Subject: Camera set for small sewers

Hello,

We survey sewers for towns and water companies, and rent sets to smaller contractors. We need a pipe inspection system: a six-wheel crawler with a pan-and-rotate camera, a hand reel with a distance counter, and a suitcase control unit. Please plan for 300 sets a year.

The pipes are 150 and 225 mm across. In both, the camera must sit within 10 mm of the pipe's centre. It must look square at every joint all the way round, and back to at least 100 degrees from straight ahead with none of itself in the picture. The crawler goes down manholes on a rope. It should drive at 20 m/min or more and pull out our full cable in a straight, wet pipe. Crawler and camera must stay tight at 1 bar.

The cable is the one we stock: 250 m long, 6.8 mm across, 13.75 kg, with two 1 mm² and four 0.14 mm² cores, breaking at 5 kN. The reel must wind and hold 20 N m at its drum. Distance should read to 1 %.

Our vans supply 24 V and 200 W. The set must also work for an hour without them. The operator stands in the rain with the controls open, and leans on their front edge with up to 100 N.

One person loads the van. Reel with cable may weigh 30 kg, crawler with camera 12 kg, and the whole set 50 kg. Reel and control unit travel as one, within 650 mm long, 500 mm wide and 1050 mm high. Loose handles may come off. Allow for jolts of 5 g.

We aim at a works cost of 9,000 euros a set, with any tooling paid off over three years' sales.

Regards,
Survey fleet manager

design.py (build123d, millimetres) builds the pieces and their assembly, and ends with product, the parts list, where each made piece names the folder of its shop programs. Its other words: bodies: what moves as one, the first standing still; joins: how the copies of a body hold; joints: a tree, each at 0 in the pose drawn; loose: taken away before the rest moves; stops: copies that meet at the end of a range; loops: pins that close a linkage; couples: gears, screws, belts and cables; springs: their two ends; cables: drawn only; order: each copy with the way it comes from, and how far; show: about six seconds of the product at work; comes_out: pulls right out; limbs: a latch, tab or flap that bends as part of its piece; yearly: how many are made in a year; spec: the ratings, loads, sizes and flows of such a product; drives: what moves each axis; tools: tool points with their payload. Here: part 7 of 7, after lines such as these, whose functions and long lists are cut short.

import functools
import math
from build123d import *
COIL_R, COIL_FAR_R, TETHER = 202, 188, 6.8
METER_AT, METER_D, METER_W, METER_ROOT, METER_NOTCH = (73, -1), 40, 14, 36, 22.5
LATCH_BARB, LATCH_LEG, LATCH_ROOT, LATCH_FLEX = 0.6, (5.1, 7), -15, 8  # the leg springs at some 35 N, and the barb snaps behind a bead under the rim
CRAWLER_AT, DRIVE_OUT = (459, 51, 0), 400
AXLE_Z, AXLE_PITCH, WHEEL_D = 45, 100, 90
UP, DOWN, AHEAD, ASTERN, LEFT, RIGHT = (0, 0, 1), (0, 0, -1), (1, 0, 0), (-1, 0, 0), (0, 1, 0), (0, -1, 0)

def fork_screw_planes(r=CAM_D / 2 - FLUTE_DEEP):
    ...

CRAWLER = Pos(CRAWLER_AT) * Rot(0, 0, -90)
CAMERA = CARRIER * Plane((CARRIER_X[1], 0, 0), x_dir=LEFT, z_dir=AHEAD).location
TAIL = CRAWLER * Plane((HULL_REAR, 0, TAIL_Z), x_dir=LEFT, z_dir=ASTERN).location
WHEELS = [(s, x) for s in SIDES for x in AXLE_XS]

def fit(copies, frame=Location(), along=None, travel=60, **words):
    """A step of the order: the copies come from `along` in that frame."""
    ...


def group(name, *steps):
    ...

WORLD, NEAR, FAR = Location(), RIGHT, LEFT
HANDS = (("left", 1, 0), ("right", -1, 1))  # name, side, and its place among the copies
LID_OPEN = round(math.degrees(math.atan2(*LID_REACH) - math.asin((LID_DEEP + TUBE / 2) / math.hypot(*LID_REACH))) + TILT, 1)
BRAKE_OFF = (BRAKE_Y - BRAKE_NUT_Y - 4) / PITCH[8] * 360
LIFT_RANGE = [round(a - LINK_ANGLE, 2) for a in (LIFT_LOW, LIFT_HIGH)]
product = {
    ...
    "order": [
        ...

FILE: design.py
        group("rotate gear", fit("Rotate gear"), fit("Rotate clutch", CAMERA, UP)), group("camera board", fit("Camera board"), fit("Rotor grommet", CAMERA, UP)),
        group("camera", fit("Camera housing"), fit("Rotate seal", CAMERA, DOWN), *[fit(f"Rotate bearing outer {k}, Rotate bearing inner {k}", CAMERA, UP) for k in (1, 2)], fit("Thrust washer", CAMERA, DOWN), fit("Camera shaft", CAMERA, DOWN),
              fit("@rotate gear", CAMERA, UP), fit("Rotate circlip", CAMERA, UP), fit("Camera slip ring, Camera slip rotor", CAMERA, UP), fit("@rotate drive", CAMERA, UP),
              fit("Plate screw 1-3", CAMERA, UP), fit("@camera board", CAMERA, UP), fit("Camera board screw 1-3", CAMERA, UP), fit("Camera valve", CAMERA, RIGHT), fit("Camera plug, Spigot O-ring", CAMERA, DOWN),
              fit("@fork", CAMERA, UP), *[fit(f"Fork screw {k}", CAMERA, facing) for k, (_, facing) in enumerate(fork_screw_planes(), 1)]),

        group("crawler", fit("Hull"), *[fit(f"Pilot bush {n + 1}, Side dowel {2 * n + 1}-{2 * n + 2}", CRAWLER, (0, s, 0)) for hand, s, n in HANDS],
              fit("@motors", CRAWLER, LEFT, 90), fit("Bulkhead dowel 1-2", CRAWLER, UP), fit("Bulkhead screw 1-3, Brake resistor", CRAWLER, UP), fit("Resistor screw", CRAWLER, UP),
              *[fit(copies, CRAWLER, (0, s, 0)) for hand, s, n in HANDS for copies in (f"Side seal {n + 1}", f"@{hand} side", f"Side screw {12 * n + 1}-{12 * n + 12}")],
              fit("Nose cover 1-2", CRAWLER, AHEAD, 100), fit("Nose screw 1-4", CRAWLER, AHEAD), fit("@tail", TAIL, UP), fit("Tail screw 1-4", TAIL, UP), fit("@drive board", CRAWLER, UP), fit("Drive board screw 1-4, Deck seal", CRAWLER, UP),
              fit("@deck", CRAWLER, UP), fit("Deck screw 1-6", CRAWLER, UP), fit("@lift", CRAWLER, UP, 100), fit("Base screw 1-2", CRAWLER, UP, 80),
              *[fit(copies, CRAWLER, (0, s, 0)) for k, (s, x) in enumerate(WHEELS, 1) for copies in (f"@wheel {k}", f"Wheel lock {k}", f"Wheel bolt {k}")],
              fit("@camera", CRAWLER, AHEAD), fit("Camera lock screw", CRAWLER, LEFT), fit("@tether end", TAIL, UP)),
        fit("@crawler", WORLD, UP, 200),
    ],
    "show": [
        {"move": {"near latch hook": LATCH_FLEX, "far latch hook": LATCH_FLEX, "lift lock": 180}, "seconds": 0.2},
        {"move": {"near latch": 60, "far latch": 60, "brake": BRAKE_OFF}, "seconds": 0.5},
        {"move": {"near latch hook": 0, "far latch hook": 0, "lid": LID_OPEN, "lift": LIFT_RANGE[0] / 2}, "seconds": 1.2},
        {"move": {"lift lock": 0}, "light": True, "seconds": 0.3},
        {"move": {"travel": DRIVE_OUT * 0.75, "left wheels": round(0.75 * DRIVE_OUT / WHEEL_D * 360 / math.pi), "right wheels": round(0.75 * DRIVE_OUT / WHEEL_D * 360 / math.pi),
                  "drum": round(math.degrees(0.75 * DRIVE_OUT / COIL_R)), "measuring wheel": round(math.degrees(1.5 * DRIVE_OUT / METER_ROOT)), "lay": 20}, "seconds": 2},
        {"move": {"pan": 90}, "seconds": 0.8},
        {"move": {"rotate": 360}, "seconds": 1.6},
        {"move": {"pan": -120}, "seconds": 1},
    ],
    # the sonde and the extra lamp are options, and not fitted; the reel's strap travels loose, and is not drawn
    # grams: crawler 9250, camera 860, reel with cable 27000, control unit 5900
    "spec": {"grams": 43000, "volts": 24, "watts": 200, "loads": [{"joint": "drum", "newton_metres": 20}, {"in": "Hull-1", "bar": 1}]},
}
